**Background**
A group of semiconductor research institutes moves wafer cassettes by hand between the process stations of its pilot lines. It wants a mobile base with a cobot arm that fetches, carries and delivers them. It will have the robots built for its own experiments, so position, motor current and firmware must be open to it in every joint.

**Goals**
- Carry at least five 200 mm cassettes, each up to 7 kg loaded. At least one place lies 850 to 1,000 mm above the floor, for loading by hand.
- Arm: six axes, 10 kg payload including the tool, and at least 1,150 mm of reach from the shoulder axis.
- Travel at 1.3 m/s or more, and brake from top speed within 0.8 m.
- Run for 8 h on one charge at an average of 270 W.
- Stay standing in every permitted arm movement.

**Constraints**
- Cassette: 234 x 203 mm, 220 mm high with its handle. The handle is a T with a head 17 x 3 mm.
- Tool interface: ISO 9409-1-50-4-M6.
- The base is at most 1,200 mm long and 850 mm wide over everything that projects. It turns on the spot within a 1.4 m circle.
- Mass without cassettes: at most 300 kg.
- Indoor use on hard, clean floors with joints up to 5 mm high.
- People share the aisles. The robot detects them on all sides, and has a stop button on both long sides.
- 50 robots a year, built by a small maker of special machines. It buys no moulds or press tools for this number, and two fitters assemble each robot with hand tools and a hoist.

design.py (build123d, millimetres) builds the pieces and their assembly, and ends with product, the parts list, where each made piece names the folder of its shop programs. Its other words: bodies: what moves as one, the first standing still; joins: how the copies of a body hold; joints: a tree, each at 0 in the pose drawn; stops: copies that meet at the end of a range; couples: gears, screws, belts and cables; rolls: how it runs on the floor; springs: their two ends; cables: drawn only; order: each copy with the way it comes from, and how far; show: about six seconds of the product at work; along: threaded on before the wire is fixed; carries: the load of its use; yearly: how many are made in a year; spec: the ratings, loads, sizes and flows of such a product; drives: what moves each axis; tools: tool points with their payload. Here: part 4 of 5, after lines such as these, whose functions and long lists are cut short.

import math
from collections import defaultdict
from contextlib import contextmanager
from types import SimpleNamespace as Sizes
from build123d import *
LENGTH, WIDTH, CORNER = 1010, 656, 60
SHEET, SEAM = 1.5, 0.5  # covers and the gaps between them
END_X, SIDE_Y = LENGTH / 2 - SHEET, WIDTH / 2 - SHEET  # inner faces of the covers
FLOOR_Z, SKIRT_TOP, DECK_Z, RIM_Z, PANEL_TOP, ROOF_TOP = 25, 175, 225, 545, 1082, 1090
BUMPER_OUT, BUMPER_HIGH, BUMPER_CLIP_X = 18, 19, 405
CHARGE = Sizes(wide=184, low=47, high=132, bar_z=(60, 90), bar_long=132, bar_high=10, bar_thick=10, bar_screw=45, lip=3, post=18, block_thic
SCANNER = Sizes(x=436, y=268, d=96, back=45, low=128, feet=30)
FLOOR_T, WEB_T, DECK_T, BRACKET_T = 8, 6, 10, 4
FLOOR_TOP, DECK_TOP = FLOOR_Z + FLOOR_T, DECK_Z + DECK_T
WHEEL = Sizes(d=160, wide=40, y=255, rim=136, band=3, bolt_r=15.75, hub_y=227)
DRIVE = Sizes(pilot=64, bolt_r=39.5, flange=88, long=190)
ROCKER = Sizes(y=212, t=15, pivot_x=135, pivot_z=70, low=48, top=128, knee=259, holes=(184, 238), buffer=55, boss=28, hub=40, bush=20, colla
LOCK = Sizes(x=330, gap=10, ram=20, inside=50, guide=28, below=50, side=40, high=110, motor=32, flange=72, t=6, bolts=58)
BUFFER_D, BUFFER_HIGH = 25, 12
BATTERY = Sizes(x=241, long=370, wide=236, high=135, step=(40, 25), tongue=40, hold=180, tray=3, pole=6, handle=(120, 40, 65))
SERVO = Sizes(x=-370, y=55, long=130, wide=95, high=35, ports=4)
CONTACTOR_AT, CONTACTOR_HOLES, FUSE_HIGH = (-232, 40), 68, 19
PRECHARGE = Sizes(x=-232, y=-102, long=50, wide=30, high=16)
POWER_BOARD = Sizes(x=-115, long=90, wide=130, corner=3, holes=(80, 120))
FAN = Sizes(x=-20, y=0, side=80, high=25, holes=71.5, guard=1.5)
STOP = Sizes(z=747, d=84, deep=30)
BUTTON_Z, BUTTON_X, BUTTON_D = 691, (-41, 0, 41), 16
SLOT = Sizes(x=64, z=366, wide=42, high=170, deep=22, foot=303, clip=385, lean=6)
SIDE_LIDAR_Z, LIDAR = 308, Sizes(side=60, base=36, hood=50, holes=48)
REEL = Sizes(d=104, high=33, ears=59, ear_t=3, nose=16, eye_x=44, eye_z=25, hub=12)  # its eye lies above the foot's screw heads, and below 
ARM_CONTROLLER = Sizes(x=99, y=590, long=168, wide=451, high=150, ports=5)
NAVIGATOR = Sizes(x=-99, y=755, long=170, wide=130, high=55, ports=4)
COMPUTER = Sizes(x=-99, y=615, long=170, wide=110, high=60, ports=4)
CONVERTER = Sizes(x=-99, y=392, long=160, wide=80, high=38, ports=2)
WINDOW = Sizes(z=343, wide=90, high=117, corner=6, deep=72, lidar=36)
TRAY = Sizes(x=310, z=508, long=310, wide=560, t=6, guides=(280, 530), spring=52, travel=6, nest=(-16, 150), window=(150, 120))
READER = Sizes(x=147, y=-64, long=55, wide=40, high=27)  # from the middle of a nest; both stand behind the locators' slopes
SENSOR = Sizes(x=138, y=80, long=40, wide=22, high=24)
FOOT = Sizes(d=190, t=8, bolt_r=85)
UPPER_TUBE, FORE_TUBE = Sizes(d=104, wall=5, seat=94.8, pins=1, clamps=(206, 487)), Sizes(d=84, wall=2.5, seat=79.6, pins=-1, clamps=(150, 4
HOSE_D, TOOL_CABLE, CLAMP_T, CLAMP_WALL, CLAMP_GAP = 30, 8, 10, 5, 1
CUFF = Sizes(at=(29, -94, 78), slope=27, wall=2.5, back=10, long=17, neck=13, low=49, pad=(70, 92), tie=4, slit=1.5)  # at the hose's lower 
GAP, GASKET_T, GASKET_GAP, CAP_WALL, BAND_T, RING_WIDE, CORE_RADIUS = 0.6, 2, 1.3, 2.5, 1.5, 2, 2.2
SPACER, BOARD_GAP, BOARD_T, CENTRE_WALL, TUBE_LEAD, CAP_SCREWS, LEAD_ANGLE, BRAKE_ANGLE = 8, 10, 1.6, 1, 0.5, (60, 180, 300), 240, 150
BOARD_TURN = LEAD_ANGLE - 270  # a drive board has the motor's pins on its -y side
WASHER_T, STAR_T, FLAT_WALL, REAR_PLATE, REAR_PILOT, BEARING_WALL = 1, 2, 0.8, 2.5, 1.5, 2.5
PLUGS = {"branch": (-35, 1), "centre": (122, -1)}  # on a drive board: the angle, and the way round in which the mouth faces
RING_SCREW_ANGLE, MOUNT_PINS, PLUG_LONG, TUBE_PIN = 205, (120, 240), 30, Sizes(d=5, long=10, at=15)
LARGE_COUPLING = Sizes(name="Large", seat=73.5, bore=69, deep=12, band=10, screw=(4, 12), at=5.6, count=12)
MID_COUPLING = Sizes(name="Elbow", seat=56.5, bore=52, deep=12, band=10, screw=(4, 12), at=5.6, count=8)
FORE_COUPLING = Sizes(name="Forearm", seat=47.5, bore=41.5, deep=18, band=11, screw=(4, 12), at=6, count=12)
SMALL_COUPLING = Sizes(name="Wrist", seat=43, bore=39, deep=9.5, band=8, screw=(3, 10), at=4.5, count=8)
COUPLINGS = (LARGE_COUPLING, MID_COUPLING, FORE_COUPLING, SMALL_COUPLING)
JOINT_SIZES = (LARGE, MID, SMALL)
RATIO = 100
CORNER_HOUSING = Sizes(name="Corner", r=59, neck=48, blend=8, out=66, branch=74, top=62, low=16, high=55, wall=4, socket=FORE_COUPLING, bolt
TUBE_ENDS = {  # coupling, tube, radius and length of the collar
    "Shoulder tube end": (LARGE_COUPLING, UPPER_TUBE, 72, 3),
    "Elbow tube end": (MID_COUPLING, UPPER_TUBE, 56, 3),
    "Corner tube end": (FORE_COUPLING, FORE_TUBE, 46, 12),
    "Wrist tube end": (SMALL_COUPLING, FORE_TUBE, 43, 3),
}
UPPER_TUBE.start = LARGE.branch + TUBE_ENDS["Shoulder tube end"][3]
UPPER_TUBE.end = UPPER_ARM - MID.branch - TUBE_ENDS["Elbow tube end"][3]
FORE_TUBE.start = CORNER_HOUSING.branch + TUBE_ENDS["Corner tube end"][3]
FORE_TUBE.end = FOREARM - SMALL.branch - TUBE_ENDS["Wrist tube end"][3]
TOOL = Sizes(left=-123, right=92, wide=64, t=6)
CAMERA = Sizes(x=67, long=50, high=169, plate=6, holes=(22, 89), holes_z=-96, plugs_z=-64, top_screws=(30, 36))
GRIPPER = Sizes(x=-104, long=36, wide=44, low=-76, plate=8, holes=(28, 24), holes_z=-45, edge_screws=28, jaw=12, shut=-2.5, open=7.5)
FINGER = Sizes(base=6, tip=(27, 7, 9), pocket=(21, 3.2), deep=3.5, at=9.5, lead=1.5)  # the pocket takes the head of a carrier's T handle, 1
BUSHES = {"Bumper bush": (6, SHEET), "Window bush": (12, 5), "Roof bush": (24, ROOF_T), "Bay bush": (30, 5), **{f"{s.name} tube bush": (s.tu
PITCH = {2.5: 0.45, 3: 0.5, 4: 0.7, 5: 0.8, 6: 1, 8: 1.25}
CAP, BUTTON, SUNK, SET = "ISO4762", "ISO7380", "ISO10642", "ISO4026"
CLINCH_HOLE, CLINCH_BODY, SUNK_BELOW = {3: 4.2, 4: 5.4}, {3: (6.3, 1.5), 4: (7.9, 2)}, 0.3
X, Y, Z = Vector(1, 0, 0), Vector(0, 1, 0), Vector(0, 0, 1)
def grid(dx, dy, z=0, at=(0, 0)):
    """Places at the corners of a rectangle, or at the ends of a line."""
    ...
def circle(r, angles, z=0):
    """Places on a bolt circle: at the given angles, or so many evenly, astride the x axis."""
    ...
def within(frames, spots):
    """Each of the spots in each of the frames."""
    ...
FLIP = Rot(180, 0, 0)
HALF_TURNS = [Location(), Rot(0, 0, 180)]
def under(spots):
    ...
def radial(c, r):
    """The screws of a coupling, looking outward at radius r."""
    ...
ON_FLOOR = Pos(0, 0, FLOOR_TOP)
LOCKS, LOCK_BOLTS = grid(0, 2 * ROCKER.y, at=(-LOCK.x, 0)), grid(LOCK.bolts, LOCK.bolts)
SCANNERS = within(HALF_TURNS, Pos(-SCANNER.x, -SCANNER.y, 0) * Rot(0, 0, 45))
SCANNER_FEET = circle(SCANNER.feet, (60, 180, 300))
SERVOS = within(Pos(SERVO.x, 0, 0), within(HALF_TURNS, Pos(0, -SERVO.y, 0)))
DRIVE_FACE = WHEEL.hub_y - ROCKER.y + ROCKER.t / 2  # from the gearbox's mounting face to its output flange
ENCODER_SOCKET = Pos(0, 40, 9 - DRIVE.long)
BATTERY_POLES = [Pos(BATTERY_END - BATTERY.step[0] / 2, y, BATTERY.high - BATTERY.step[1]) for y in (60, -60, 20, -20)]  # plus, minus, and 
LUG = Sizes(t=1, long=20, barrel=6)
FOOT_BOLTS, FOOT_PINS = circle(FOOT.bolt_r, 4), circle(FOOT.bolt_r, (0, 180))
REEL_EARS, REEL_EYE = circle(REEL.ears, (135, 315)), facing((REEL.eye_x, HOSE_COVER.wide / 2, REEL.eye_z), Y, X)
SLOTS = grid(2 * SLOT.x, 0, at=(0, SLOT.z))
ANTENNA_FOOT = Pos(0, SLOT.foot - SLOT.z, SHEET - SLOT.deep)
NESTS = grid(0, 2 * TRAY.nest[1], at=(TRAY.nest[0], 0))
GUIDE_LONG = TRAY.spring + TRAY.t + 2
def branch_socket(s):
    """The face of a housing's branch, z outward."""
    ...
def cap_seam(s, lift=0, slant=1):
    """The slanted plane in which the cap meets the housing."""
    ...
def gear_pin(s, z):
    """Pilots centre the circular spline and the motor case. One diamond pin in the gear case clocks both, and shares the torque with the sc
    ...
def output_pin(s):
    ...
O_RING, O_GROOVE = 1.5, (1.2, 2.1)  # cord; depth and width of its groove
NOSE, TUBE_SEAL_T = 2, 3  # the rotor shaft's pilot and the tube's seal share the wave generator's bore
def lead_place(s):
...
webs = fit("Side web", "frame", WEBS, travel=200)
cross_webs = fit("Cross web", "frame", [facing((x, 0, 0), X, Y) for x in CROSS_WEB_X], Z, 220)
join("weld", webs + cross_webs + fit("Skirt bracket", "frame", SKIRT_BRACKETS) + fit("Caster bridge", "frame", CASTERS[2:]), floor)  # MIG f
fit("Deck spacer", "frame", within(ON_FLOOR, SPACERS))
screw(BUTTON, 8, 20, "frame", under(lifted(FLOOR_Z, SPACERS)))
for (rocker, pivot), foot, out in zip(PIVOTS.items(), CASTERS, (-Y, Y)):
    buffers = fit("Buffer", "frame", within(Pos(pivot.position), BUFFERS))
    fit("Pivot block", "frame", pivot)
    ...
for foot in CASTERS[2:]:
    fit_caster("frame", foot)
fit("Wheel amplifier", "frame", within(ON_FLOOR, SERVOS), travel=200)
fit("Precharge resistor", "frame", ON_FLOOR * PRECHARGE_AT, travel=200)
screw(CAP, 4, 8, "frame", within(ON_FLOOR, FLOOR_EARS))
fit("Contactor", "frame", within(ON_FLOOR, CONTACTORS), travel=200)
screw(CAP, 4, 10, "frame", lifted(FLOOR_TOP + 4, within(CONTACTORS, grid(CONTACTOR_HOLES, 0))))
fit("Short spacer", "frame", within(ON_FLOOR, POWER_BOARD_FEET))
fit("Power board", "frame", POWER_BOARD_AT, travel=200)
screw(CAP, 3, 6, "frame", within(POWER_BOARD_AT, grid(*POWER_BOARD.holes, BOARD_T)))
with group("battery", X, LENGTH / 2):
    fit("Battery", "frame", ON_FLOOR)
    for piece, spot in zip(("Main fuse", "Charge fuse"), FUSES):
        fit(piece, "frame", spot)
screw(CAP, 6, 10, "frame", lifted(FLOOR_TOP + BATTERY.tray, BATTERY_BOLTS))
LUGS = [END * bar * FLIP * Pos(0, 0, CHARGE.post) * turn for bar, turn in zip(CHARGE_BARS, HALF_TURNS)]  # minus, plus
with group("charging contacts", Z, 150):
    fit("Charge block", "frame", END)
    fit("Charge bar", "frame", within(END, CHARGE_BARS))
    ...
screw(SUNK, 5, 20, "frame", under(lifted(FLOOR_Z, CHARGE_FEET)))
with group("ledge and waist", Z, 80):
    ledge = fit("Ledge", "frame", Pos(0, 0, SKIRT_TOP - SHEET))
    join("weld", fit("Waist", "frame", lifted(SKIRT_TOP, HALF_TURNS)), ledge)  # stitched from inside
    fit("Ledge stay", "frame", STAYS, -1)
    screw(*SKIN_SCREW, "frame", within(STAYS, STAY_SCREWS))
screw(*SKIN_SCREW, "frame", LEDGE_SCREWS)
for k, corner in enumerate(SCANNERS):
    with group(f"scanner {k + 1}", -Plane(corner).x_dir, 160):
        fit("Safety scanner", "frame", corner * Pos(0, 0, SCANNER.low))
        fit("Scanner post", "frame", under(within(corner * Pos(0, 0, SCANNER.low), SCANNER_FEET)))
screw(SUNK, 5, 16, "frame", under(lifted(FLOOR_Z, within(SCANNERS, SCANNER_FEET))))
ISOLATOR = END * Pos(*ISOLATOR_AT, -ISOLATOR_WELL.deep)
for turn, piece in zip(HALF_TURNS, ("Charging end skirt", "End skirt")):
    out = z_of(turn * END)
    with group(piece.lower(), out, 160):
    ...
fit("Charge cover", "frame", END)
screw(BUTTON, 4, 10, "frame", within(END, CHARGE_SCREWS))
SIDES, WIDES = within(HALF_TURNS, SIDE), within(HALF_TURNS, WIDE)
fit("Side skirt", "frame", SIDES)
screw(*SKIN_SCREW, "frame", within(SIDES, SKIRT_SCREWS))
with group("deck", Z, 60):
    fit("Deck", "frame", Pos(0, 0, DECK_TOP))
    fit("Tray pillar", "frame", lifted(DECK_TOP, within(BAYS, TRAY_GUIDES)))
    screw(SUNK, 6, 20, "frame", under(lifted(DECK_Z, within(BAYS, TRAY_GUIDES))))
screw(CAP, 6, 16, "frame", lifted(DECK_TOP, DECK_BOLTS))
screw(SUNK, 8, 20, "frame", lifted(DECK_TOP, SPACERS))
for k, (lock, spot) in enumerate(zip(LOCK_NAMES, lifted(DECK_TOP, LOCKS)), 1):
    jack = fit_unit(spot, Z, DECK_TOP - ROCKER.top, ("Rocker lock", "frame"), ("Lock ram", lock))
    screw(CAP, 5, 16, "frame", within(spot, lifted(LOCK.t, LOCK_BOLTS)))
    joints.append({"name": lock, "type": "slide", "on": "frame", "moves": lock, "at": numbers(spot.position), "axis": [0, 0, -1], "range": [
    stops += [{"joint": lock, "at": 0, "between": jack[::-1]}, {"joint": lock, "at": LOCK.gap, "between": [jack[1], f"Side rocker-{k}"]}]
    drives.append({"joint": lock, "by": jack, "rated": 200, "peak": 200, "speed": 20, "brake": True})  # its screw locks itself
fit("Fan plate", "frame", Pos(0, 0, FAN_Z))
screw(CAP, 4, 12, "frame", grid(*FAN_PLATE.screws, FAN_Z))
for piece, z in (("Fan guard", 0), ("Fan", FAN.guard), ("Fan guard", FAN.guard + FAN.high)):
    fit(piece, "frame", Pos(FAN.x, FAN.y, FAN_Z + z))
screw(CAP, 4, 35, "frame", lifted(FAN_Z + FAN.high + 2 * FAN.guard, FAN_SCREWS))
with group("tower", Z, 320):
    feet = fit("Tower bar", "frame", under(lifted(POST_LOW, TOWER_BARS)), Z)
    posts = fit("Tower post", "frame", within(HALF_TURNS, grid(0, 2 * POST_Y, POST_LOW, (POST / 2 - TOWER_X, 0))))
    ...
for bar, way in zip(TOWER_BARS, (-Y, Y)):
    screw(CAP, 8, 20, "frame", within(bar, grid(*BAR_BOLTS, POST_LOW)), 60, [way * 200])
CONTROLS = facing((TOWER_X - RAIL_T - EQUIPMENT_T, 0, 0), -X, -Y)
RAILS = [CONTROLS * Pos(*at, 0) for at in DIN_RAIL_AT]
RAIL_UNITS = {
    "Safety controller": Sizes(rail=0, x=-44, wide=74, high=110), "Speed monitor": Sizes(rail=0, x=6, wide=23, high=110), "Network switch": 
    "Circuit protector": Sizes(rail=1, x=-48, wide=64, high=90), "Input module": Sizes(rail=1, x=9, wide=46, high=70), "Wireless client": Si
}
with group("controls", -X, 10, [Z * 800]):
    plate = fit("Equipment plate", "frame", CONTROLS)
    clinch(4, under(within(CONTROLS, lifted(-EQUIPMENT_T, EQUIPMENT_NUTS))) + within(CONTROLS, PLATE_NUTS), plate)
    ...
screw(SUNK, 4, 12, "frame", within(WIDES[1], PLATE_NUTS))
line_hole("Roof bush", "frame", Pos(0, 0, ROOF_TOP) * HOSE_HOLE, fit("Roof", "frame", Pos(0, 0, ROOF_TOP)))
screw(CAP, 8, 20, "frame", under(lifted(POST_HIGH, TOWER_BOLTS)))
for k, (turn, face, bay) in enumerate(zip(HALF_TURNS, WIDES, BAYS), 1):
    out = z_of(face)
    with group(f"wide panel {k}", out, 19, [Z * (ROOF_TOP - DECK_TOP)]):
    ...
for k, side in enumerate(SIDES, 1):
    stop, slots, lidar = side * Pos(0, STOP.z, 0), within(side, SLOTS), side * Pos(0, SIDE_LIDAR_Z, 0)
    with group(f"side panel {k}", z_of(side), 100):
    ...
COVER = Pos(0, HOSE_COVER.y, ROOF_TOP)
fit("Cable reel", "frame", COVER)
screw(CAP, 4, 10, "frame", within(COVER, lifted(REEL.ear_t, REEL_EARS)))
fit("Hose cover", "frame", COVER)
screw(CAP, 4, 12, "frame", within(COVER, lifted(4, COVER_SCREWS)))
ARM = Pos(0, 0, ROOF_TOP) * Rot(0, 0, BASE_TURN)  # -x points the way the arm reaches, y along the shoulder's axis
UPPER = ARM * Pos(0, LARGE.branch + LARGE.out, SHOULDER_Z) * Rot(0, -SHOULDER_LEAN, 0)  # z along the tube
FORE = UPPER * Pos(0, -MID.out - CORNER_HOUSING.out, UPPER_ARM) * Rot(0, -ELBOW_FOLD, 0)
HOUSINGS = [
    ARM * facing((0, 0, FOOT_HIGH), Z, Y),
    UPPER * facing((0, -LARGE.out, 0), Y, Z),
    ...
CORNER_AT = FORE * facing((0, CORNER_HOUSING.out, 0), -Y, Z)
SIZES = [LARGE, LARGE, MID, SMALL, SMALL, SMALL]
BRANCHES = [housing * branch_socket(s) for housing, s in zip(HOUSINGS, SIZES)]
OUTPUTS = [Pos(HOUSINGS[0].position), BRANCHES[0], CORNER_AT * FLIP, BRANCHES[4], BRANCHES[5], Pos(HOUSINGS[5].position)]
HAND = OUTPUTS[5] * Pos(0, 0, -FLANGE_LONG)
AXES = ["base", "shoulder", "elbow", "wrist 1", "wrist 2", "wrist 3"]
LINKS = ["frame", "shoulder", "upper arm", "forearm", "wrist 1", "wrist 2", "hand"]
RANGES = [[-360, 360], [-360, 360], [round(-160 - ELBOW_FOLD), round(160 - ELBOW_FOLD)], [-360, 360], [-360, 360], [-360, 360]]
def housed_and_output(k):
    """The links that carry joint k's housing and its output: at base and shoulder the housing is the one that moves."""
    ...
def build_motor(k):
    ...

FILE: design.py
def build_joint(k, way):
    """Builds joint k on the bench, and brings it to the arm from way."""
    s, at, out, name, (fixed, turning) = SIZES[k], HOUSINGS[k], OUTPUTS[k], AXES[k], housed_and_output(k)
    axis, piece = z_of(at), lambda what: f"{s.name} {what}"
    with group(f"{name} joint", way, 40):
        dowel(s.dowel.d, s.dowel.mount, fixed, under(within(at, circle(s.mount_r, MOUNT_PINS, s.seat))), fit(piece("housing"), fixed, at))
        with group(f"{name} drive", -axis, s.pillar_z):
            case = fit(piece("gear case"), fixed, at)
            join("press", fit(piece("gear pin"), fixed, at * gear_pin(s, s.gear_top - s.spline), travel=s.dowel.gear + 20), case)
            rings = [copy_of(piece("output bearing outer"), fixed, at), copy_of(piece("output bearing inner"), turning, out)]
            put(rings, -axis, 30)
            join("glue", fit(piece("centring ring"), turning, out), rings[1])
            cup = fit(piece("flexspline"), turning, out)
            screw(CAP, *s.cup_bolt, turning, within(out, circle(s.cup_bolt_r, s.bolts, s.gear_low + s.boss)))
            fit(piece("circular spline"), fixed, at)
            with group(f"{name} motor", axis, 40):
                cam, clutch = build_motor(k)
            screw(CAP, *s.bolt, fixed, under(within(at, circle(s.bolt_r, s.bolts, s.bearing_z[0]))))
            stretch_on(piece("O-ring"), fixed, at * Pos(0, 0, s.seat + 3 + O_GROOVE[1] / 2))
        screw(CAP, *s.mount, fixed, under(within(at, circle(s.mount_r, 6, s.bearing_z[1] - 3))))
        with group(f"{name} output", -axis, s.tube_top + 5):
            flange = fit(piece("output flange"), turning, out)
            join("press", fit(piece("output pin"), turning, out * output_pin(s), travel=s.dowel.mount + 20), flange)
            tube = fit(piece("centre tube"), turning, out)
            join("glue", flange, tube)
        screw(CAP, *s.output_screw, turning, under(within(out, circle(s.output_r, s.bolts, s.dish - s.output.deep))))
        with group(f"{name} board", axis, 60):
            seat = at * Pos(0, 0, s.board_z) * Rot(0, 0, BOARD_TURN)
            board = fit(piece("drive board"), fixed, seat)
            for place, pins in PIN_ROWS:
                join("solder", fit(f"{pins.name} receptacle", fixed, within(seat, lifted(-BOARD_T, board_sockets(s, place, pins))), -1, 10), board)
        fit("Short spacer", fixed, within(at, circle(s.bolt_r, CAP_SCREWS, s.board_z + BOARD_T)))
        ring = at * Pos(0, 0, s.tube_top) * Rot(0, 0, RING_SCREW_ANGLE)
        fit(piece("output encoder"), turning, ring)
        screw(SET, 2.5, 6, turning, ring * encoder_screw(s, s.tube / 2 + 6), s.r + 10)
        line_hole(piece("tube bush"), turning, ring, tube)
        if k in (0, 4, 5):
            white_ring(s.socket, fixed, BRANCHES[k])
    sense = (1, -1, -1, 1, 1, 1)[k]
    hinge(name, LINKS[k], LINKS[k + 1], at * Pos(0, 0, sum(s.bearing_z) / 2) * (HOME if sense > 0 else FLIP), range=RANGES[k])
    hinge(f"{name} rotor", fixed, f"{name} rotor", at * Pos(0, 0, s.stator_z) * (HOME if sense > 0 else FLIP))
    hinge(f"{name} brake slip", f"{name} rotor", f"{name} star", at * Pos(0, 0, s.star_z + STAR_T / 2), holds_by=clutch)
    couples.append({"follows": f"{name} rotor", "drive": name, "ratio": RATIO if k < 2 else -RATIO, "between": [cam, cup], "unit": True})


def white_ring(c, body, socket):
    """Goes on a socket before its spigot does, and is shut in between the socket's shoulder and the band."""
    fit(f"{c.name} band ring", body, socket, travel=20)


def couple(c, body, socket, seat):
    """Screws a coupling, and pulls its band over the screws."""
    screw(SUNK, *c.screw, body, within(socket, radial(c, c.seat - SUNK_BELOW)))
    join("clamp", stretch_on(f"{c.name} band", body, socket), seat)  # it holds by being stretched 3 %, and is drawn as it sits


def build_tube(name, body, axis, ends):
    with group(name.lower(), z_of(axis), 40):
        tube = fit(name, body, axis)
        for piece, socket in ends:
            end = fit(piece, body, socket, -1)
            join("glue", end, tube)
            dowel(TUBE_PIN.d, TUBE_PIN.long, body, [socket * tube_pin(piece) * Pos(0, 0, -TUBE_PIN.long / 2)], end)  # before the glue sets


def close_cap(s, body, at, further=()):
    fit(f"{s.name} gasket", body, at * cap_seam(s).location, z_of(at))
    fit(f"{s.name} cap", body, at)
    screw(CAP, 3, 8, body, within(at, circle(s.bolt_r, CAP_SCREWS, s.pillar_z + 3)), s.out + s.top - s.pillar_z + 30, further)


join("press", fit("Foot pin", "frame", lifted(ROOF_TOP - 10, FOOT_PINS)), "Roof-1")  # m6 in H7, drawn at its nominal size
fit("Foot", "frame", OUTPUTS[0])
screw(CAP, 8, 20, "frame", lifted(ROOF_TOP + FOOT.t, FOOT_BOLTS))
build_joint(0, Z)
couple(LARGE_COUPLING, "frame", OUTPUTS[0], "Foot-1")
build_joint(1, z_of(BRANCHES[0]))
couple(LARGE_COUPLING, "shoulder", BRANCHES[0], "Large housing-1")
build_tube("Upper tube", "upper arm", UPPER, [("Shoulder tube end", BRANCHES[1]), ("Elbow tube end", BRANCHES[2])])
couple(LARGE_COUPLING, "upper arm", BRANCHES[1], "Large housing-2")
build_joint(2, -z_of(BRANCHES[2]))
couple(MID_COUPLING, "upper arm", BRANCHES[2], "Elbow housing-1")
CORNER_SPACER = CORNER_HOUSING.pillar_z - MID_COUPLING.deep
fit("Corner spacer", "forearm", under(within(OUTPUTS[2], circle(CORNER_HOUSING.bolt_r, CAP_SCREWS, -MID_COUPLING.deep))))
CORNER_BRANCH = CORNER_AT * branch_socket(CORNER_HOUSING)
with group("corner", z_of(CORNER_AT), 130):
    fit("Corner housing", "forearm", CORNER_AT)
    white_ring(MID_COUPLING, "forearm", OUTPUTS[2])
couple(MID_COUPLING, "forearm", OUTPUTS[2], "Corner housing-1")
build_tube("Forearm tube", "forearm", FORE, [("Corner tube end", CORNER_BRANCH), ("Wrist tube end", BRANCHES[3])])
join("glue", "Corner tube end-1", "Corner housing-1")  # retaining compound
couple(FORE_COUPLING, "forearm", CORNER_BRANCH, "Corner housing-1")
for k in (3, 4, 5):
    build_joint(k, -z_of(BRANCHES[k]))
    couple(SMALL_COUPLING, LINKS[k], BRANCHES[k], f"Wrist housing-{k - 2}")
TOOL_BOARD_AT = OUTPUTS[5] * Pos(0, 0, FLANGE_FLOOR + TOOL_BOARD.lift)
with group("tool flange", -Z, 60):
    fit("Tool flange", "hand", OUTPUTS[5])
    fit("Tool socket", "hand", OUTPUTS[5] * TOOL_SOCKET, travel=20)
    fit("Board sleeve", "hand", within(TOOL_BOARD_AT, TOOL_BOARD.screws))
    fit("Tool board", "hand", TOOL_BOARD_AT)
    screw(CAP, 3, 10, "hand", within(TOOL_BOARD_AT, lifted(BOARD_T, TOOL_BOARD.screws)))

couple(SMALL_COUPLING, "hand", OUTPUTS[5], "Tool flange-1")
for k in range(6):
    close_cap(SIZES[k], housed_and_output(k)[0], HOUSINGS[k], {0: [-Y * 400], 4: [Y * 400]}.get(k, ()))
close_cap(CORNER_HOUSING, "forearm", CORNER_AT)

# ---------------------------------------------------------------- hose clamps and tool
join("glue", fit("Hose cuff", "shoulder", ARM, Plane(ARM * Rot(0, 0, -45)).x_dir), "Large housing-1")  # structural acrylic
for name, body, axis, tube in (("Upper", "upper arm", UPPER, UPPER_TUBE), ("Forearm", "forearm", FORE, FORE_TUBE)):
    for z in tube.clamps:
        at = axis * Pos(0, 0, z)
        back, eye, out = at * Rot(0, 0, 180), at * Pos(hose_x(tube), 0, 0), Plane(at).x_dir
        join("clamp", [fit(f"{name} saddle", body, at, out), fit(f"{name} strap", body, back, -out)], f"{name} tube-1")
        screw(CAP, 4, 20, body, within(back, clamp_screws(tube.d, EAR + CLAMP_GAP / 2)), 75, [Plane(axis).y_dir * 400] if name == "Upper" else ())
        fit("Hose strap", body, eye, out)
        screw(CAP, 4, 20, body, within(eye, clamp_screws(HOSE_D, EAR)))
join("press", fit("Tool pin", "hand", HAND * FLANGE_PIN * Pos(0, 0, -5), -1), "Tool flange-1")  # m6 in H7, drawn at its nominal size
with group("tool", -Z, 40):
    fit("Tool plate", "hand", HAND)
    fit("Camera", "hand", HAND, -1)
    screw(SUNK, 4, 12, "hand", within(HAND, lifted(TOOL.t, CAMERA_TOP_SCREWS)))
    fit("Camera plate", "hand", HAND, -Y)
    screw(SUNK, 4, 12, "hand", within(HAND, within(CAMERA_SCREWS, Pos(0, 0, CAMERA.plate))))
    fit("Camera plug", "hand", within(HAND, CAMERA_PLUGS), travel=20)
    fit("Gripper plate", "hand", HAND, -1)
    screw(SUNK, 4, 12, "hand", within(HAND, GRIPPER_EDGE_SCREWS))
    JAW_BODIES = ["far jaw", "near jaw"]
    gripper = [copy_of("Gripper", "hand", HAND)] + [copy_of(body.capitalize(), body, HAND * jaw) for body, jaw in zip(JAW_BODIES, JAWS)]
    put(gripper, -X, 40)
    screw(SUNK, 4, 12, "hand", within(HAND, within(GRIPPER_SCREWS, Pos(0, 0, GRIPPER.plate))))
    for piece in ("Tool saddle", "Hose strap"):
        fit(piece, "hand", HAND * TOOL_EYE, Plane(HAND).x_dir, 30)
    screw(CAP, 4, 40, "hand", within(HAND * TOOL_EYE, clamp_screws(HOSE_D, EAR)))
    for body, jaw, way in zip(JAW_BODIES, within(HAND, JAWS), (1, -1)):
        fit("Finger", body, jaw, -1)
        screw(SUNK, 3, 12, body, under(within(jaw, lifted(-FINGER.base, FINGER_SCREWS))))
        joints.append({"name": body, "type": "slide", "on": "hand", "moves": body, "at": numbers(jaw.position), "axis": [0, way, 0], "range": [GRIPPER.shut, GRIPPER.open]})
screw(SUNK, 6, 12, "hand", under(within(HAND, lifted(-TOOL.t, FLANGE_BOLTS))))
couples.append({"follows": "near jaw", "drive": "far jaw", "ratio": 1, "between": gripper[:0:-1], "unit": True})  # by the pinion between their racks
drives.append({"joint": "far jaw", "by": gripper[:2], "rated": 140, "peak": 140, "speed": 25, "brake": True})  # its worm locks itself

# ================================================================ cables
# Battery rail, 51.2 V, 55 A: pack (with its protection) -> 60 A fuse on its pole -> isolator -> power board.
# Charging, 57.6 V, 20 A: bars -> 30 A fuse on the pack's charge port, which is dead until it meets the charger.
# Drive rail, 51.2 V, 50 A: power board -> two contactors in series -> power board's 30 A fuses -> each wheel amplifier (15 A) and the arm controller (20 A, 30 A peak).
# The first contactor closes half a second before the second, and charges the drives' capacitors through 47 ohm across it (1.2 A).
# Control rail, 24 V, 10 A: power board -> converter -> circuit protector. It stays on through every stop. The protector's eight channels: safety controller 4 A, vision computer 3 A,
# arm controller's logic 2 A, switch 2 A, navigation controller 1 A, input module 1 A, wireless client 0.5 A, fan 0.5 A. The safety controller feeds the amplifiers' logic,
# speed monitor, safety scanners, contactors and rocker locks (0.5 A each) by cores of 0.34 mm2 or more; the input module feeds the four nest sensors, and has an input for each.
# The switch feeds the small scanners and the readers over Ethernet. The tool cable in the hose has the camera's supply and data and the gripper's data
# from the vision computer, and the gripper's 24 V from an output of the safety controller.
# Each cable is drawn as one cord, with all its cores inside, and without its plugs and ties
# Each wheel motor, with its brake and encoder, has one hybrid cable from its amplifier; the navigation controller commands both by CAN.
# Each wheel drive's safety encoder has a cable of its own to the speed monitor, which gives the safety controller speed, direction and standstill; these switch the scanners' fields.
# Arm rail, 48 V: the arm controller holds it to 30 A, and feeds it and a bus from board to board. Each board drives its motor (18, 12.5 or 5 A peak) and its brake's solenoid,
# and reads both encoder rings. As far as the elbow four 8.5 A pins and cores go each way (34 A); behind the elbow board's 15 A fuse, two (17 A).
# The tool board makes a fused and switched 24 V, 0.6 A, for the flange's socket.
# The arm is released only while both locks report their rams down, and the wheels only while they report them up.
# A person in a scanner's field brings a controlled stop; the drives stay powered, and lose their torque if the speed monitor sees the ramp missed or a wheel start again.
# A stop button or a bumper brakes the drives. At standstill, or after 1 s at the latest, the safety controller takes away the amplifiers' torque, the gripper's 24 V
# (its worm keeps the grip) and both contactors; all brakes close. It resets only by hand, and only if both contactors' mirror contacts report them open.
cables = []
BLACK, RED, GREY, GREEN, ORANGE = "black rubber", "red rubber", "grey rubber", "green rubber", "orange rubber"


def on(body, frame, *points):
    return [(body, (frame * Pos(*p)).position) for p in points]


def cable(d, finish, way):
    """A cable that runs straight between its corners, and rounds each by three diameters where there is room."""
    heading = lambda k: (way[k + 1][1] - way[k][1]).normalized()
    through = [(*way[0], heading(0))]
    for k in range(1, len(way) - 1):
        (body, corner), before, after = way[k], heading(k - 1), heading(k)
        room = [(way[j][1] - corner).length * (0.95 if j in (0, len(way) - 1) else 0.48) for j in (k - 1, k + 1)]
        turn = math.radians(before.get_angle(after))
        reach = min(3.3 * d * math.tan(turn / 2), *room)
        through += [(body, corner - before * reach, before), (body, corner + after * reach, after)] if turn > 0.1 else [(body, corner, after)]
    through.append((*way[-1], heading(len(way) - 2)))
    cables.append({"d": d, "finish": finish, "through": [[body, [round(v, 1) for v in point], numbers(direction)] for body, point, direction in through]})


def lead(d, finish, *points):
    cable(d, finish, on("frame", HOME, *points))


def plug(s, which, ahead=13):
    """The back of a board's plug, or a point further along its wires."""
    angle, way = PLUGS[which]
    return tuple((Rot(0, 0, angle) * Pos(s.board.plugs, way * ahead, s.board_z + BOARD_T + 4)).position)


def through_centre(k, d):
    """From the centre plug of joint k's board, down the far side of its tube, and out of its output flange."""
    s, (fixed, turning) = SIZES[k], housed_and_output(k)
    x, y, z = plug(s, "centre", s.board.plugs - 2)
    top = min(s.tube_top + 4 * d, s.out + s.top - CAP_WALL - d / 2 + 1)
    far = Vector(x, y, 0).normalized() * (d / 2 - 0.36 * (s.tube - 2 * CENTRE_WALL))
    return on(fixed, HOUSINGS[k], plug(s, "centre"), (x, y, z + 3), (far.X, far.Y, top)) + on(turning, OUTPUTS[k], (0, 0, s.dish - s.output.deep))


def through_branch(k, d):
    """From the branch plug of joint k's board, down past its flat and beside its motor, to the middle of its branch."""
    s, start = SIZES[k], plug(SIZES[k], "branch")
    x = s.r - s.wall - d / 2 - 0.7
    return on(housed_and_output(k)[0], HOUSINGS[k], start, (x, 7, start[2] + 3), (x, 0, s.out), (s.branch - s.socket.deep, 0, s.out))


def port(u, k):
    """Socket k on top of a unit in the cabinet."""
    return tuple((CONTROLS * Pos(u.x, u.y, 0) * socket_of(u, k)).position)


def socket_of(u, k):
    return Pos((k - (u.ports - 1) / 2) * u.long / (u.ports + 1), 14 - u.wide / 2, u.high - 6)


def terminal(piece, k, end=-1):
    """Terminal k of the lower or upper strip of a unit on the rail."""
    u = RAIL_UNITS[piece]
    return tuple((RAILS[u.rail] * Pos(u.x - u.wide / 2 + 4 + 6 * k, 39 * end, u.high - 15)).position)


def patch(d, finish, a, b, x):
    """From one socket in the cabinet to another, by way of the plane x."""
    lead(d, finish, a, (x, *a[1:]), (x, *b[1:]), b)


def down(start, x, y):
    """From a socket in the cabinet, down through the deck."""
    return start, (x, *start[1:]), (x, y, 290), (x, y, 204)


# the arm
# Loose ETFE wires, one of 0.75 mm2 to each pin and a twisted pair, free to twist in the centre tubes. They are threaded with their crimped contacts, which then latch into the keyed plugs
ARM_HARNESS, WRIST_HARNESS = 5.5, 4
cable(ARM_HARNESS, BLACK, through_centre(0, ARM_HARNESS) + on("frame", HOME, (0, 0, 1000), (-60, -40, 900), (-60, *port(ARM_CONTROLLER, 3)[1:]), port(ARM_CONTROLLER, 3)))
cable(ARM_HARNESS, BLACK, through_branch(0, ARM_HARNESS)[:-1] + through_centre(1, ARM_HARNESS)[::-1][1:])
cable(ARM_HARNESS, BLACK, through_branch(1, ARM_HARNESS) + through_branch(2, ARM_HARNESS)[::-1])
cable(WRIST_HARNESS, BLACK, through_centre(2, WRIST_HARNESS) + on("forearm", FORE, (0, 0, 0)) + through_branch(3, WRIST_HARNESS)[::-1])
for k in (3, 4):
    cable(WRIST_HARNESS, BLACK, through_centre(k, WRIST_HARNESS)[:-1] + through_branch(k + 1, WRIST_HARNESS)[::-1][1:])
cable(3, BLACK, through_centre(5, 3)[:-1] + on("hand", TOOL_BOARD_AT, (0, 0, BOARD_T + 3), (0, TOOL_PLUGS["arm"][1] - 12, BOARD_T + 3)))
cable(3, BLACK, on("hand", TOOL_BOARD_AT, (0, TOOL_PLUGS["socket"][1] - 3, BOARD_T + 2)) + on("hand", OUTPUTS[5] * TOOL_SOCKET, (0, 0, -8)))
for k, s in enumerate(SIZES):
    cable(4, ORANGE, on(housed_and_output(k)[0], HOUSINGS[k] * lead_place(s), (0, 0, -REAR_PLATE - REAR_PILOT - 1), (0, 0, 0)))  # three phases

# the hose, with its loops at shoulder, elbow and wrist; it is drawn solid and smooth, without its ribs and the cables in it
clamped = lambda body, axis, tube: on(body, axis, *[(hose_x(tube), 0, z + dz) for z in tube.clamps for dz in (-12, 12)])
hose = on("shoulder", ARM * CUFF_AXIS, (0, 0, 0), (0, 0, CUFF.long)) + on("shoulder", ARM, (-14, -93, 100), (-58, -74, 124), (-85, -40, 146), (-96, 7, 171), (-85, 54, 199), (-35, 88, 232), (25, 104, 252), (70, 150, 282))
hose += clamped("upper arm", UPPER, UPPER_TUBE) + on("upper arm", ARM, (108, 160, 655), (131, 130, 667), (162, 105, 656), (201, 85, 632), (217, 65, 592), (200, 40, 535), (144, -10, 480))
hose += on("forearm", ARM, (80, -68, 510), (40, -95, 561), (0, -100, 613), (-41, -85, 667), (-75, -58, 699), (-102, -20, 712), (-112, 22, 707)) + clamped("forearm", FORE, FORE_TUBE)
hose += on("forearm", ARM, (-385, 51, 434), (-437, 57, 426), (-515, 66, 427), (-594, 64, 429)) + on("wrist 2", ARM, (-651, 51, 416), (-684, 35, 385))
hose += on("hand", ARM, (-686, 25, 339), (-656, 39, 292)) + on("hand", HAND, (-80, -91, 14), (-58, -50, -14), (-57, -18, -37)) + on("hand", HAND * TOOL_EYE, (0, 0, -9), (0, 0, 9))
cables.append({"d": HOSE_D, "finish": "white plastic", "through": [
    [body, [round(v, 1) for v in point], numbers((hose[min(k + 1, len(hose) - 1)][1] - hose[max(k - 1, 0)][1]).normalized())] for k, (body, point) in enumerate(hose)]})
# The reel keeps the tool cable taut from its eye to the cuff. As the base turns, the cable winds round the foot's smooth barrel: a whole turn either way takes 0.53 m of the reel's 0.7
TOOL_SPLICE = (-80, -100, 870)
cable(TOOL_CABLE, BLACK, on("frame", HOME, port(COMPUTER, 3), (-80, *port(COMPUTER, 3)[1:]), TOOL_SPLICE, (-80, -170, 980)) + on("frame", COVER, (0, 0, -70), (0, 0, REEL.hub)))
way = on("frame", COVER * REEL_EYE, (0, 0, -REEL.hub), (0, 0, 2)) + on("shoulder", ARM, (*CUFF.at[:2], REEL.eye_z), CUFF.at)
cable(TOOL_CABLE, BLACK, way + on("shoulder", ARM * CUFF_AXIS, (0, 0, CUFF.long)))
lead(3, RED, terminal("Safety controller", 7), (-80, *terminal("Safety controller", 7)[1:]), TOOL_SPLICE)  # the gripper's 24 V
cable(5, BLACK, on("hand", HAND * GRIPPER_PLUG, (0, 0, 8), (0, 0, 18)) + on("hand", HAND, (-72, -40, -24), (-58, -30, -28)))
for spot in CAMERA_PLUGS:
    cable(3, GREY, on("hand", HAND * spot, (0, 0, 8), (0, 0, 20)) + on("hand", HAND, (18, 12, -9), (-28, 20, -9), (-50, 44, -20)) + on("hand", HAND * TOOL_EYE, (0, 0, 26), (0, 0, 9)))

# power in the chassis
RUN_Z, BOARD_TOP = 200, FLOOR_TOP + SPACER + BOARD_T + 10
POWER_PLUGS = {  # x and y on the power board
    "battery": (-28, 40), "contactors": (-28, -5), "left wheel": (28, 44), "right wheel": (28, -44), "arm": (28, 0), "converter": (-28, -44)}


def on_board(name, dy=0):
    """Down onto a terminal of the power board."""
    x, y = POWER_PLUGS[name]
    return (POWER_BOARD.x + x, y + dy, BOARD_TOP)


def above(point, z):
    return (*point[:2], z)


def pole(k, z=RUN_Z):
    """Up from a pole of the battery, or from the fuse on it."""
    top = tuple((ON_FLOOR * BATTERY_POLES[k] * Pos(0, 0, BATTERY.pole + FUSE_HIGH * (k % 2 == 0))).position)
    return top, above(top, z)


STUD_Z = FLOOR_TOP + 72
stud = lambda side, way: (CONTACTOR_AT[0] + 13.5 * way, CONTACTOR_AT[1] * side, STUD_Z)
isolator = lambda dy, behind=0: tuple((ISOLATOR * Pos(-dy, 0, -45 - behind)).position)
lead(8, RED, *pole(0), (-390, 60, RUN_Z), (-402, 125, 150), isolator(-12, 34), isolator(-12))
lead(8, RED, isolator(12), isolator(12, 34), (-400, 200, 165), (-340, 120, 195), above(on_board("battery", 5), 195), on_board("battery", 5))
lead(8, BLACK, *pole(1), (-70, -40, RUN_Z), above(on_board("battery", -5), 150), on_board("battery", -5))
lead(8, RED, on_board("contactors", 5), above(on_board("contactors", 5), 140), above(stud(1, 1), 140), stud(1, 1))
lead(8, RED, stud(1, -1), above(stud(1, -1), 140), above(stud(-1, -1), 140), stud(-1, -1))
lead(8, RED, stud(-1, 1), above(stud(-1, 1), 140), above(on_board("contactors", -5), 140), on_board("contactors", -5))
for way in (-1, 1):
    end = (PRECHARGE.x + 20 * way, PRECHARGE.y, FLOOR_TOP + PRECHARGE.high)
    lead(3, RED, end, above(end, STUD_Z), stud(-1, way))
for lug, finish, k, way in zip(LUGS, (BLACK, RED), (3, 2), (-1, 1)):
    cable(5, finish, on("frame", lug, (LUG.long, 0, LUG.barrel / 2), (LUG.long + 22, 0, LUG.barrel / 2)) + on("frame", HOME, (-450, 42 * way, 130), (-400, 20 * way, 160), (-370, 20 * way, 212), *pole(k, 212)[::-1]))
lead(8, ORANGE, *down(port(ARM_CONTROLLER, 0), -48, -95)[:2], (-48, -95, 330), (-48, -95, 204), (-87, -20, 195), above(on_board("arm"), 150), on_board("arm"))
lead(5, ORANGE, *down(port(CONVERTER, 0), 40, 80), (-70, 10, 215), above(on_board("converter"), 160), on_board("converter"))
for way, amplifier, side in zip((-1, 1), SERVOS, ("right", "left")):
    power, motor, bus, safety = sorted((tuple((ON_FLOOR * amplifier * socket_of(SERVO, k)).position) for k in range(SERVO.ports)), reverse=True)
    lead(7, ORANGE, on_board(f"{side} wheel"), above(on_board(f"{side} wheel"), 170), (-200, way * 80, 196), above(power, 196), power)
    motor_plug = (0, way * (ROCKER.y - ROCKER.t / 2 - DRIVE.long + 40), WHEEL.d / 2 + 42)
    cable(7, ORANGE, on("frame", HOME, motor, above(motor, 206), (-200, way * 92, 200), (-10, way * 60, 194)) + on(f"{side} rocker", HOME, above(motor_plug, 160), motor_plug))
    lead(4, GREY, *down(port(NAVIGATOR, 1 + (way > 0)), -10 + 4 * way, 112), (-120, way * 100, 204), (-330, way * 100, 213), above(bus, 213), bus)
    lead(4, GREY, *down(terminal("Safety controller", 9 + (way > 0)), 4 * way, 120), (-120, way * 114, 204), (-330, way * 114, 219), above(safety, 219), safety)  # 24 V, and both channels of safe torque off
    encoder = tuple((places["Wheel drive"][way > 0] * ENCODER_SOCKET).position)
    cable(5, GREY, on("frame", HOME, *down(terminal("Speed monitor", 1 + way), 11, 76 + 4 * way), (14, way * 30, 185)) + on(f"{side} rocker", HOME, above(encoder, 150), encoder))  # sine and cosine, each on its own pair
    coil = (CONTACTOR_AT[0], way * (CONTACTOR_AT[1] + 27), FLOOR_TOP + 40)
    lead(3, GREY, *down(terminal("Safety controller", 1 + way), -20, 70 + 2 * way), (-200, way * 70, 204), (-272, way * 80, 185), (-272, way * 80, coil[2]), (coil[0], way * 82, coil[2]), coil)  # coil and mirror contact
lead(5, GREEN, (-150, 100, FLOOR_TOP), (-150, 100, 60), (-70, 100, 60), (-70, 100, 192), (-30, 120, 192), (-30, 120, 262), (100, 150, 320), (129.5, 150, 320))  # earth strap

# the control rail and the network
patch(6, RED, port(CONVERTER, 1), terminal("Circuit protector", 0), -18)  # 1.5 mm2
BRANCHES_24V = [
    (terminal("Safety controller", 8), 0), (port(COMPUTER, 0), -5), (port(NAVIGATOR, 0), -12), (terminal("Network switch", 0), 8),
    (port(ARM_CONTROLLER, 4), -70), (terminal("Input module", 0), 16), (terminal("Wireless client", 0), 8)]
for k, (load, x) in enumerate(BRANCHES_24V, 2):
    patch(4, RED, terminal("Circuit protector", k), load, x)
patch(4, GREY, terminal("Safety controller", 11, 1), terminal("Speed monitor", 1, 1), 8)  # its 24 V, and the safety bus
patch(5, GREEN, terminal("Network switch", 6), terminal("Input module", 0, 1), -32)
patch(5, GREEN, terminal("Network switch", 5), terminal("Safety controller", 1), 12)
patch(5, GREEN, terminal("Network switch", 0, 1), port(COMPUTER, 1), 5)
patch(5, GREEN, terminal("Network switch", 1, 1), port(NAVIGATOR, 3), -2)
patch(5, GREEN, terminal("Network switch", 2, 1), terminal("Wireless client", 1, 1), -27)
patch(5, GREEN, terminal("Network switch", 3, 1), port(ARM_CONTROLLER, 1), -50)
patch(4, GREY, terminal("Safety controller", 2, 1), port(ARM_CONTROLLER, 2), -42)
lead(2.5, RED, terminal("Circuit protector", 1), (-8, *terminal("Circuit protector", 1)[1:]), (-8, 60, 250), (-8, FAN.side / 2, 250))

# sensors and switches of each end and side
for k, (turn, side, corner) in enumerate(zip(HALF_TURNS, SIDES, SCANNERS)):
    at = lambda frame, *points: [tuple(p) for _, p in on("frame", frame, *points)]
    hub = lambda piece, n, end, x: [terminal(piece, n, end), (x, *terminal(piece, n, end)[1:])]
    along = [(60, 100, 218), (400, 100, 218)] if k else [(-70, 90, 216), (-310, -60, 216)]
    lead(5, GREY, *down(terminal("Safety controller", 3 + k), -28, 92 + 8 * k)[:3], (-28, 92 + 8 * k, 217), *along, *at(corner, (105, 0, 160), (75, 0, 152), (SCANNER.back, 0, 152)))
    along = [(60, 108, 218), (400, 60, 218)] if k else [(-70, 108, 210), (-310, 108, 210)]
    lead(3, BLACK, *down(terminal("Safety controller", 5 + k), -36, 108)[:3], (-36, 108, 214), *along, *at(turn, (-400, 180, 160), (-425, 275, 150), (-425, 290, 38), (-BUMPER_CLIP_X, 300, 38), (-BUMPER_CLIP_X, WIDTH / 2, 38)))
    lead(4, GREY, *hub("Safety controller", 3 + k, 1, -58), *at(side, ((58 if k else -58), STOP.z, -110), (0, STOP.z, -105), (0, STOP.z, -STOP.deep - 43)))
    for n, x in enumerate(BUTTON_X):
        lead(3, GREY, *hub("Safety controller", 5 + 3 * k + n, 1, -66 - 4 * k), *at(side, ((66 if k else -66), BUTTON_Z, -100), (x, BUTTON_Z, -60), (x, BUTTON_Z, SHEET - 28)))
    lead(4, GREEN, *hub("Network switch", 1 + k, -1, -75), *at(side, ((75 if k else -75), 340, -110), (0, SIDE_LIDAR_Z, -75), (0, SIDE_LIDAR_Z, -LIDAR.base)))
    for n, slot in enumerate(SLOTS):
        x = slot.position.X
        lead(2.5, BLACK, *hub("Wireless client", 2 + 2 * k + n, -1, -84), *at(side, ((84 if k else -84), SLOT.foot + 15, -110), (x, SLOT.foot, -55), (x, SLOT.foot, SHEET - SLOT.deep - 9)))
    way, motor = 2 * k - 1, LOCKS[k] * Pos(LOCK.side / 2 + LOCK.motor / 2 - 2, 0, DECK_TOP + LOCK.high / 3)
    lead(4, GREY, *hub("Safety controller", k, 1, -108), (-108, 6 * way, 271), (-180, 6 * way, 271), (-230, 140 * way, 250), *at(motor, (0, 0, -22), (0, 0, 0)))  # a rocker lock
    inside = [(-92, 70, 285), (60, 60, 275)] if k else [(-92, 20, 285)]
    lead(4, GREEN, *hub("Network switch", 3 + k, -1, -92), *inside, *at(turn, (-110, 0, 274), (-300, 0, 274), (-395, 0, 381.5), (LIDAR.side / 2 + WINDOW.lidar - END_X, 0, 381.5)))
    for n, nest in enumerate(NESTS):
        for u, y, source in ((READER, 6 * n - 7, hub("Network switch", 4 + 2 * k + n, 1, -100)), (SENSOR, 6 * n - 4, hub("Input module", 1 + 2 * k + n, -1, -104))):
            x, across = nest.position.X + u.x + u.wide / 2 - TRAY.x, nest.position.Y + u.y
            run = on("frame", HOME, *source, *[(a - 8, b + y, z - 6) for a, b, z in inside]) + on("frame", turn, (-110, y, 266), (-170, y, 266), (-170, across, 400), (-148, across, 470))
            cable(3, GREY, run + on(f"tray {k + 1}", turn, (-148, across, TRAY.z + 22), (x, across, TRAY.z + 22)))


# ================================================================ the pieces
WHITE, SILVER, DARK, BLUE = "#eeeeec paint", "aluminium", "#566064 paint", "#79b6e6 plastic"
STEEL, THIN_STEEL, ALUMINIUM, ACETAL = "mild steel S235", "steel DC01", "aluminium 6061-T6", "acetal (POM)"
pieces = {piece: {"bought": standard, "finish": "stainless steel" if standard.startswith(BUTTON) else "blackened steel"} for piece, standard in screws.items()}
pieces.update({piece: {"bought": standard} for piece, standard in dowels.items()})


def made(material, finish, *names):
    for name in names:
        pieces[name] = {"folder": name.lower().replace(" ", "_"), "material": material, "finish": finish}


def bought(name, what, finish, material, grams, *threads, **more):
    pieces[name] = {"bought": what, "finish": finish, "material": material, "grams": grams, **more}
    if threads:
        pieces[name]["threads"] = sum(threads, [])


def thread(spots, d, depth, male=False, pitch=None):
    """Threads that run down from the spots."""
    return [{"male": male, "d": d, "pitch": pitch or PITCH[d], "from": numbers(spot.position), "to": numbers(spot.position - z_of(spot) * depth)} for spot in spots]


def hex_spacer(name, d, long, stud, grams):
    bought(name, f"hexagon spacer M{d}x{long:g}, male-female", "zinc steel", "steel", grams, thread([HOME], d, stud, True), thread([Pos(0, 0, long)], d, 2 * d))


made(STEEL, "dark grey paint", "Floor plate", "Side web", "Cross web", "Skirt bracket", "Ledge stay", "Caster bridge", "Side rocker", "Rocker boss", "Caster pad")
made(STEEL, WHITE, "Tower bar", "Tower post", "Tower rail", "Low rail", "Shelf rail", "Fan plate", "Bay post", "Stop well")
made(THIN_STEEL, WHITE, "Side skirt", "End skirt", "Charging end skirt", "Isolator pocket", "Charge cover", "Hatch cover", "Ledge", "Waist", "Wide panel", "Side panel", "Antenna pocket", "Shroud", "Shroud rim", "Window pocket", "Shelf cover")
made("galvanised steel DX51D", "zinc steel", "Equipment plate")
made(ALUMINIUM, SILVER, "Deck", "Deck spacer", "Tray pillar", "Pivot block", "Wheel hub", "Tray", "Shelf back", "Shelf bar", "Shelf front", "Shelf plate", "Foot", "Tool flange", "Upper tube", "Forearm tube", *TUBE_ENDS)
made(ALUMINIUM, WHITE, "Roof", "Tool plate", "Camera plate", "Gripper plate")
made(ALUMINIUM, "black paint", "Finger")
made("steel C45", "steel", "Pivot pin")
made("copper", "black nickel", "Charge bar")
made(ACETAL, "black plastic", "Locator")
made("brass C360", "brass", "Tray bush")
made(ACETAL, "white plastic", "Charge block", "Upper saddle", "Forearm saddle", "Tool saddle", "Upper strap", "Forearm strap", "Hose strap", "Large band ring", "Elbow band ring", "Wrist band ring")
made("PA12", WHITE, "Hose cover", "Hose cuff", "Antenna clip", "Bumper clip", "Lidar guard")
made("spring steel", "steel", "Tray spring")
made("FR4", "green", "Power board", "Tool board")
for s in (*JOINT_SIZES, CORNER_HOUSING):
    made("aluminium A356", DARK, f"{s.name} housing")
    made("PA12", BLUE, f"{s.name} cap")
    made("foam", "black rubber", f"{s.name} gasket")  # closed-cell EPDM
for c in COUPLINGS:
    bought(f"{c.name} band", f"flat rubber ring {2 * c.seat / 1.03:.0f} x {c.band} x {BAND_T}", "black rubber", "rubber NBR", round(c.seat * c.band / 75))

for s in JOINT_SIZES:
    n, (bearing, gear, stator, rotor), (low, top) = s.name, s.grams, s.bearing_z
    made(ALUMINIUM, SILVER, f"{n} motor case", f"{n} rear flange")
    made("steel C45", "blackened steel", f"{n} gear case")
    made("aluminium 7075-T6", SILVER, f"{n} output flange", f"{n} centring ring")
    made("alloy steel 42CrMo4", "steel", f"{n} rotor shaft")
    made("stainless steel 420", "stainless steel", f"{n} centre tube")
    made("stainless steel 304", "stainless steel", f"{n} brake star")
    made("phosphor bronze", "bronze", f"{n} brake washer")
    made("FR4", "green", f"{n} drive board")
    what = f"crossed roller bearing {2 * s.bearing[0]} x {2 * s.bearing[2]:g} x {top - low + 2}, sealed, with mounting holes"
    bought(f"{n} output bearing outer", what, "steel", "bearing steel 100Cr6", round(0.5 * bearing))
    bought(f"{n} output bearing inner", what, "steel", "bearing steel 100Cr6", round(0.5 * bearing),
           thread(circle(s.output_r, s.bolts, top + 1), s.output_screw[0], top - low + 2), thread(circle(s.cup_bolt_r, s.bolts, top + 1), s.cup_bolt[0], top - low + 2))
    for part, share in (("circular spline", 0.48), ("flexspline", 0.12), ("wave generator", 0.4)):
        bought(f"{n} {part}", f"strain wave reducer component set, size {s.size}, {RATIO}:1", "steel", "steel", round(share * gear))
    for pin, long in (("gear pin", s.dowel.gear), ("output pin", s.dowel.mount)):
        bought(f"{n} {pin}", f"diamond locating pin {s.dowel.d} x {long}, hardened and ground, shank m6", "steel", "steel", round(s.dowel.d**2 * long / 200, 1))
    what = f"frameless brushless motor {2 * s.stator_r:g} x {s.stack}, 48 V, {s.motor} Nm"
    bought(f"{n} stator", what, "copper", "steel", stator)
    bought(f"{n} rotor", what, "blackened steel", "steel", rotor)
    for ring in ("inner", "outer"):
        pieces[f"{n} rotor bearing {ring}"] = {"bought": f"BEARING {s.ball[0]}"}
    pieces[f"{n} O-ring"] = {"bought": f"ORING {2 * (s.register - O_GROOVE[0]):g}x{O_RING}"}
    bought(f"{n} lip seal", f"radial lip seal {s.seal[0]} x {s.seal[1]} x 4, NBR", "black rubber", "rubber NBR", 3)
    bought(f"{n} brake spring", f"disc spring {s.spring.d} x {s.clip.d + 0.4} x {s.spring.t}, {s.spring.free} high, {s.spring.newtons} N at {s.spring.fitted}", "steel", "spring steel", round(s.spring.d**2 * s.spring.t / 250, 1), flexible=True)
    bought(f"{n} circlip", f"circlip DIN 471 {s.clip.d} x {s.clip.t}", "blackened steel", "spring steel", round(s.clip.d / 15, 1), flexible=True)
    what = f"magnetic nonius code ring, 32 and 31 pole pairs, {s.code_d} mm, on a steel hub"
    bought(f"{n} motor encoder", what, "blackened steel", "steel", round(s.code_d / 5))
    bought(f"{n} output encoder", what + " with set screw", "blackened steel", "steel", round(s.code_d**2 / 55), thread([encoder_screw(s, s.code_d / 2)], 2.5, (s.code_d - s.tube) / 2))
    bought(f"{n} tube seal", f"radial lip seal {s.tube} x {s.ball[1]} x {TUBE_SEAL_T}, NBR", "black rubber", "rubber NBR", s.tube / 25)
bought("Brake solenoid", "pull solenoid 12 V 2 W with sprung, guided 4 mm pin and plug pins", "zinc steel", "steel", 8)
bought("Motor header", "pin header, three 2 mm pins, 25 A", "black plastic", "PBT-GF30 V0", 2)
bought("Motor receptacle", "sprung solder receptacle for a 2 mm pin, 25 A, open bottom", "gold", "brass C360", 0.2)
bought("Brake receptacle", "sprung solder receptacle for a 1 mm pin, 8 A, open bottom", "gold", "brass C360", 0.06)
hex_spacer("Short spacer", 3, SPACER, 6, 1.5)
hex_spacer("Long spacer", 3, BOARD_GAP, 10, 2)
hex_spacer("Corner spacer", 3, CORNER_SPACER, 6, 20)
hex_spacer("Scanner post", 5, SCANNER.low - FLOOR_TOP, 8, 35)
bought("Terminal post", f"brass hexagon spacer M4x{CHARGE.post}, male-female", "brass", "brass C360", 5, thread([HOME], 4, 5, True), thread([Pos(0, 0, CHARGE.post)], 4, 8))
bought("Ring lug", "crimp ring lug M4, 4 mm2", "tin", "copper", 2)
pieces.update({"Insert": {"bought": "INSERT M3x6"}, "Foot pin": {"bought": "ISO2338 8x16"}, "Tool pin": {"bought": "ISO2338 6x10"}, "Antenna nut": {"bought": "ISO4035 M6x0.75"}})
pieces.update({f"Clinch nut M{d}": {"bought": f"CLINCH M{d}"} for d in CLINCH_HOLE})
for name, (hole, long) in BUSHES.items():
    bought(name, f"ribbed push-in grommet for a {hole} mm hole, {long} long", "black rubber", "rubber NBR", round(hole * hole * (long + 1) / 2000, 2))
bought("Buffer", f"rubber buffer {BUFFER_D} x {BUFFER_HIGH} with M6 stud", "black rubber", "rubber NR", 12, thread([HOME], 6, FLOOR_T, True))
bought("Pivot bush", "flanged sintered bronze bush 16 x 20 x 12", "bronze", "sintered bronze", 11)
for part, finish, material, grams in (("plate", "zinc steel", "steel", 480), ("fork", "zinc steel", "steel", 380), ("wheel", "dark grey plastic", "TPU", 240)):
    bought(f"Caster {part}", "swivel castor 75 mm, polyurethane, 150 kg", finish, material, grams)
WHEEL_DRIVE = "servo gear motor 48 V 600 W, planetary gearbox 16:1, with brake, encoder and SIL 2 sine-cosine safety encoder"
bought("Wheel drive", WHEEL_DRIVE, "black paint", "steel", 3200, thread(circle(DRIVE.bolt_r, 6), 5, 8))
bought("Wheel drive output", WHEEL_DRIVE, "steel", "steel", 300, thread(circle(WHEEL.bolt_r, 6, DRIVE_FACE), 5, 12))
JACK = "electric cylinder with 24 V 15 W motor and self-locking lead screw, 20 mm stroke, pushes 200 N and holds 3 kN, with driver, force cut-off and end switches"
bought("Rocker lock", JACK, "black paint", "aluminium", 550)
bought("Lock ram", JACK, "chrome", "steel", 250)
TYRE = f"band tyre {WHEEL.d} x {WHEEL.wide} x {WHEEL.rim}, polyurethane on a steel band"
bought("Tyre", TYRE, "dark grey plastic", "TPU", 205)
bought("Tyre band", TYRE, "steel", "steel", 410)
bought("Wheel amplifier", "servo amplifier 48 V, 15 A, 45 A peak, with 24 V logic supply, brake output and safe torque off", "black paint", "aluminium", 450)
bought("Contactor", "DC contactor 100 A with mirror contact, coil 24 V 3 W", "black plastic", "PA6-GF30", 200)
for name, amps in (("Main fuse", 60), ("Charge fuse", 30)):
    bought(name, f"battery terminal fuse {amps} A 58 V, M8, with insulating cap", "red plastic", "PA6-GF30", 60, thread([HOME], 8, 10, True))
bought("Precharge resistor", "precharge resistor 47 ohm in an aluminium case, for pulses of 100 J", "gold", "aluminium", 35)
bought("Battery", "lithium iron phosphate battery 51.2 V 50 Ah, with protection board, thermistor, charge port and handle", "dark blue paint", "steel", 23000, thread(lifted(BATTERY.pole, BATTERY_POLES[::2]), 8, 12))
bought("Safety scanner", "safety laser scanner 275 degrees, 24 V 4 W", "black plastic", "aluminium", 670, thread(under(SCANNER_FEET), 5, 10))
bought("Lidar", "obstacle laser scanner 270 degrees, 3 W over Ethernet", "black plastic", "PC", 200, thread(under(grid(40, 0, -LIDAR.base)), 3, 8))
bought("Bumper", "safety switch edge 18 x 19, two contacts", "black rubber", "rubber EPDM", 260)
bought("Isolator knob", "battery isolator switch 100 A", "#9c1420 plastic", "PA6", 30, thread([HOME], 22, 16, True, 1.5))
bought("Isolator", "battery isolator switch 100 A", "black plastic", "PA6-GF30", 140, thread([HOME], 22, 18, pitch=1.5))
bought("Stop button", "emergency stop button 22 mm, two break contacts", "#cc2418 plastic", "PC", 25, thread([HOME], 22, 20, True, 1.5))
bought("Stop contacts", "emergency stop button 22 mm, two break contacts", "black plastic", "PA6-GF30", 40, thread([HOME], 22, 18, pitch=1.5))
bought("Stop collar", "guard collar for a 22 mm stop button", "#f2b410 plastic", "PC", 15)
bought("Push button", "push button 16 mm, 24 V", "stainless steel", "stainless steel 304", 16, thread([HOME], BUTTON_D, 14, True, 1))
bought("Key switch", "key switch 16 mm, 24 V", "black plastic", "zinc", 24, thread([HOME], BUTTON_D, 14, True, 1))
bought("Switch nut", "panel nut M16 x 1", "stainless steel", "stainless steel 304", 3, thread([Pos(0, 0, 3)], BUTTON_D, 3, pitch=1))
bought("Antenna", "dual-band rod antenna with bulkhead elbow", "black plastic", "ABS", 22, thread([ANTENNA_FOOT], 6, 9, True, 0.75))
bought("Cable reel", "flat spring cable reel without slip rings, for 0.7 m of 8 mm cable, 15 N pull", "black plastic", "PA6", 260)
bought("Brush plate", "push-in cable entry with brush", "black plastic", "PA6", 8)
bought("Fan", "fan 80 x 25, 24 V 2 W", "black plastic", "PBT-GF30", 85)
bought("Fan guard", "finger guard 80 x 80", "zinc steel", "steel", 25)
bought("Arm controller", "arm controller, 48 V DC, 20 A, 30 A peak, with 24 V logic supply and safety board", "light grey paint", "aluminium", 4300)
bought("Navigation controller", "navigation controller with gyro, 24 V 15 W", "dark blue paint", "aluminium", 1100)
bought("Vision computer", "fanless computer, 24 V 35 W", "black paint", "aluminium", 1400)
bought("Converter", "DC converter 48 V to 24 V, 10 A", SILVER, "aluminium", 550)
bought("DIN rail", "DIN rail 35 x 7.5", "zinc steel", "steel", 65)
bought("Safety controller", "two-channel safety controller, 24 V 5 W, with rail clip", "yellow plastic", "PC", 380)
bought("Speed monitor", "safe speed, direction and standstill monitor for two sine-cosine encoders, 24 V 3 W, with rail clip", "yellow plastic", "PC", 130)
bought("Circuit protector", "electronic fuse 24 V, eight channels of 0.5 to 4 A, with rail clip", "light grey plastic", "PC", 200)
bought("Input module", "Ethernet module with eight digital inputs and sensor supply, 24 V 2 W, with rail clip", "grey plastic", "PC", 120)
bought("Network switch", "Ethernet switch, 24 V 5 W, with power over Ethernet and rail clip", "dark grey paint", "aluminium", 400)
bought("Wireless client", "wireless client, 24 V 6 W, with rail clip", "grey paint", "aluminium", 350)
bought("Tag reader", "RFID reader, 1 W over Ethernet", "#16233f plastic", "PBT-GF30", 80)
bought("Presence sensor", "photoelectric sensor 24 V", "light grey plastic", "PBT-GF30", 25)
bought("Guide screw", f"shoulder screw 8 x {GUIDE_LONG}, M6", "steel", "steel", 18, thread([HOME], 6, 11, True))
bought("Tool socket", "panel socket M8, eight pins", "stainless steel", "brass C360", 5, thread([HOME], 8, 8, True, 1))
bought("Board sleeve", f"spacer sleeve 3.2 x 6 x {TOOL_BOARD.lift}", "brass", "brass C360", 0.5)
bought("Camera", "3D camera 24 V 12 W", "#1b24a0 paint", "aluminium", 700, thread(CAMERA_SCREWS + CAMERA_TOP_SCREWS, 4, 8), thread(CAMERA_PLUGS, 12, 8, pitch=1))
bought("Camera plug", "cable plug M12", "chrome", "brass C360", 12, thread([HOME], 12, 7, True, 1))
GRIPPER_UNIT = "servo gripper with 24 V motor, worm, rack and pinion, 20 mm stroke, 140 N"
bought("Gripper", GRIPPER_UNIT, "#8e9ba8 paint", "aluminium", 380, thread(GRIPPER_SCREWS, 4, 8))
for body in JAW_BODIES:
    bought(body.capitalize(), GRIPPER_UNIT, "blackened steel", "steel", 55, thread(under(FINGER_SCREWS), 3, 8))
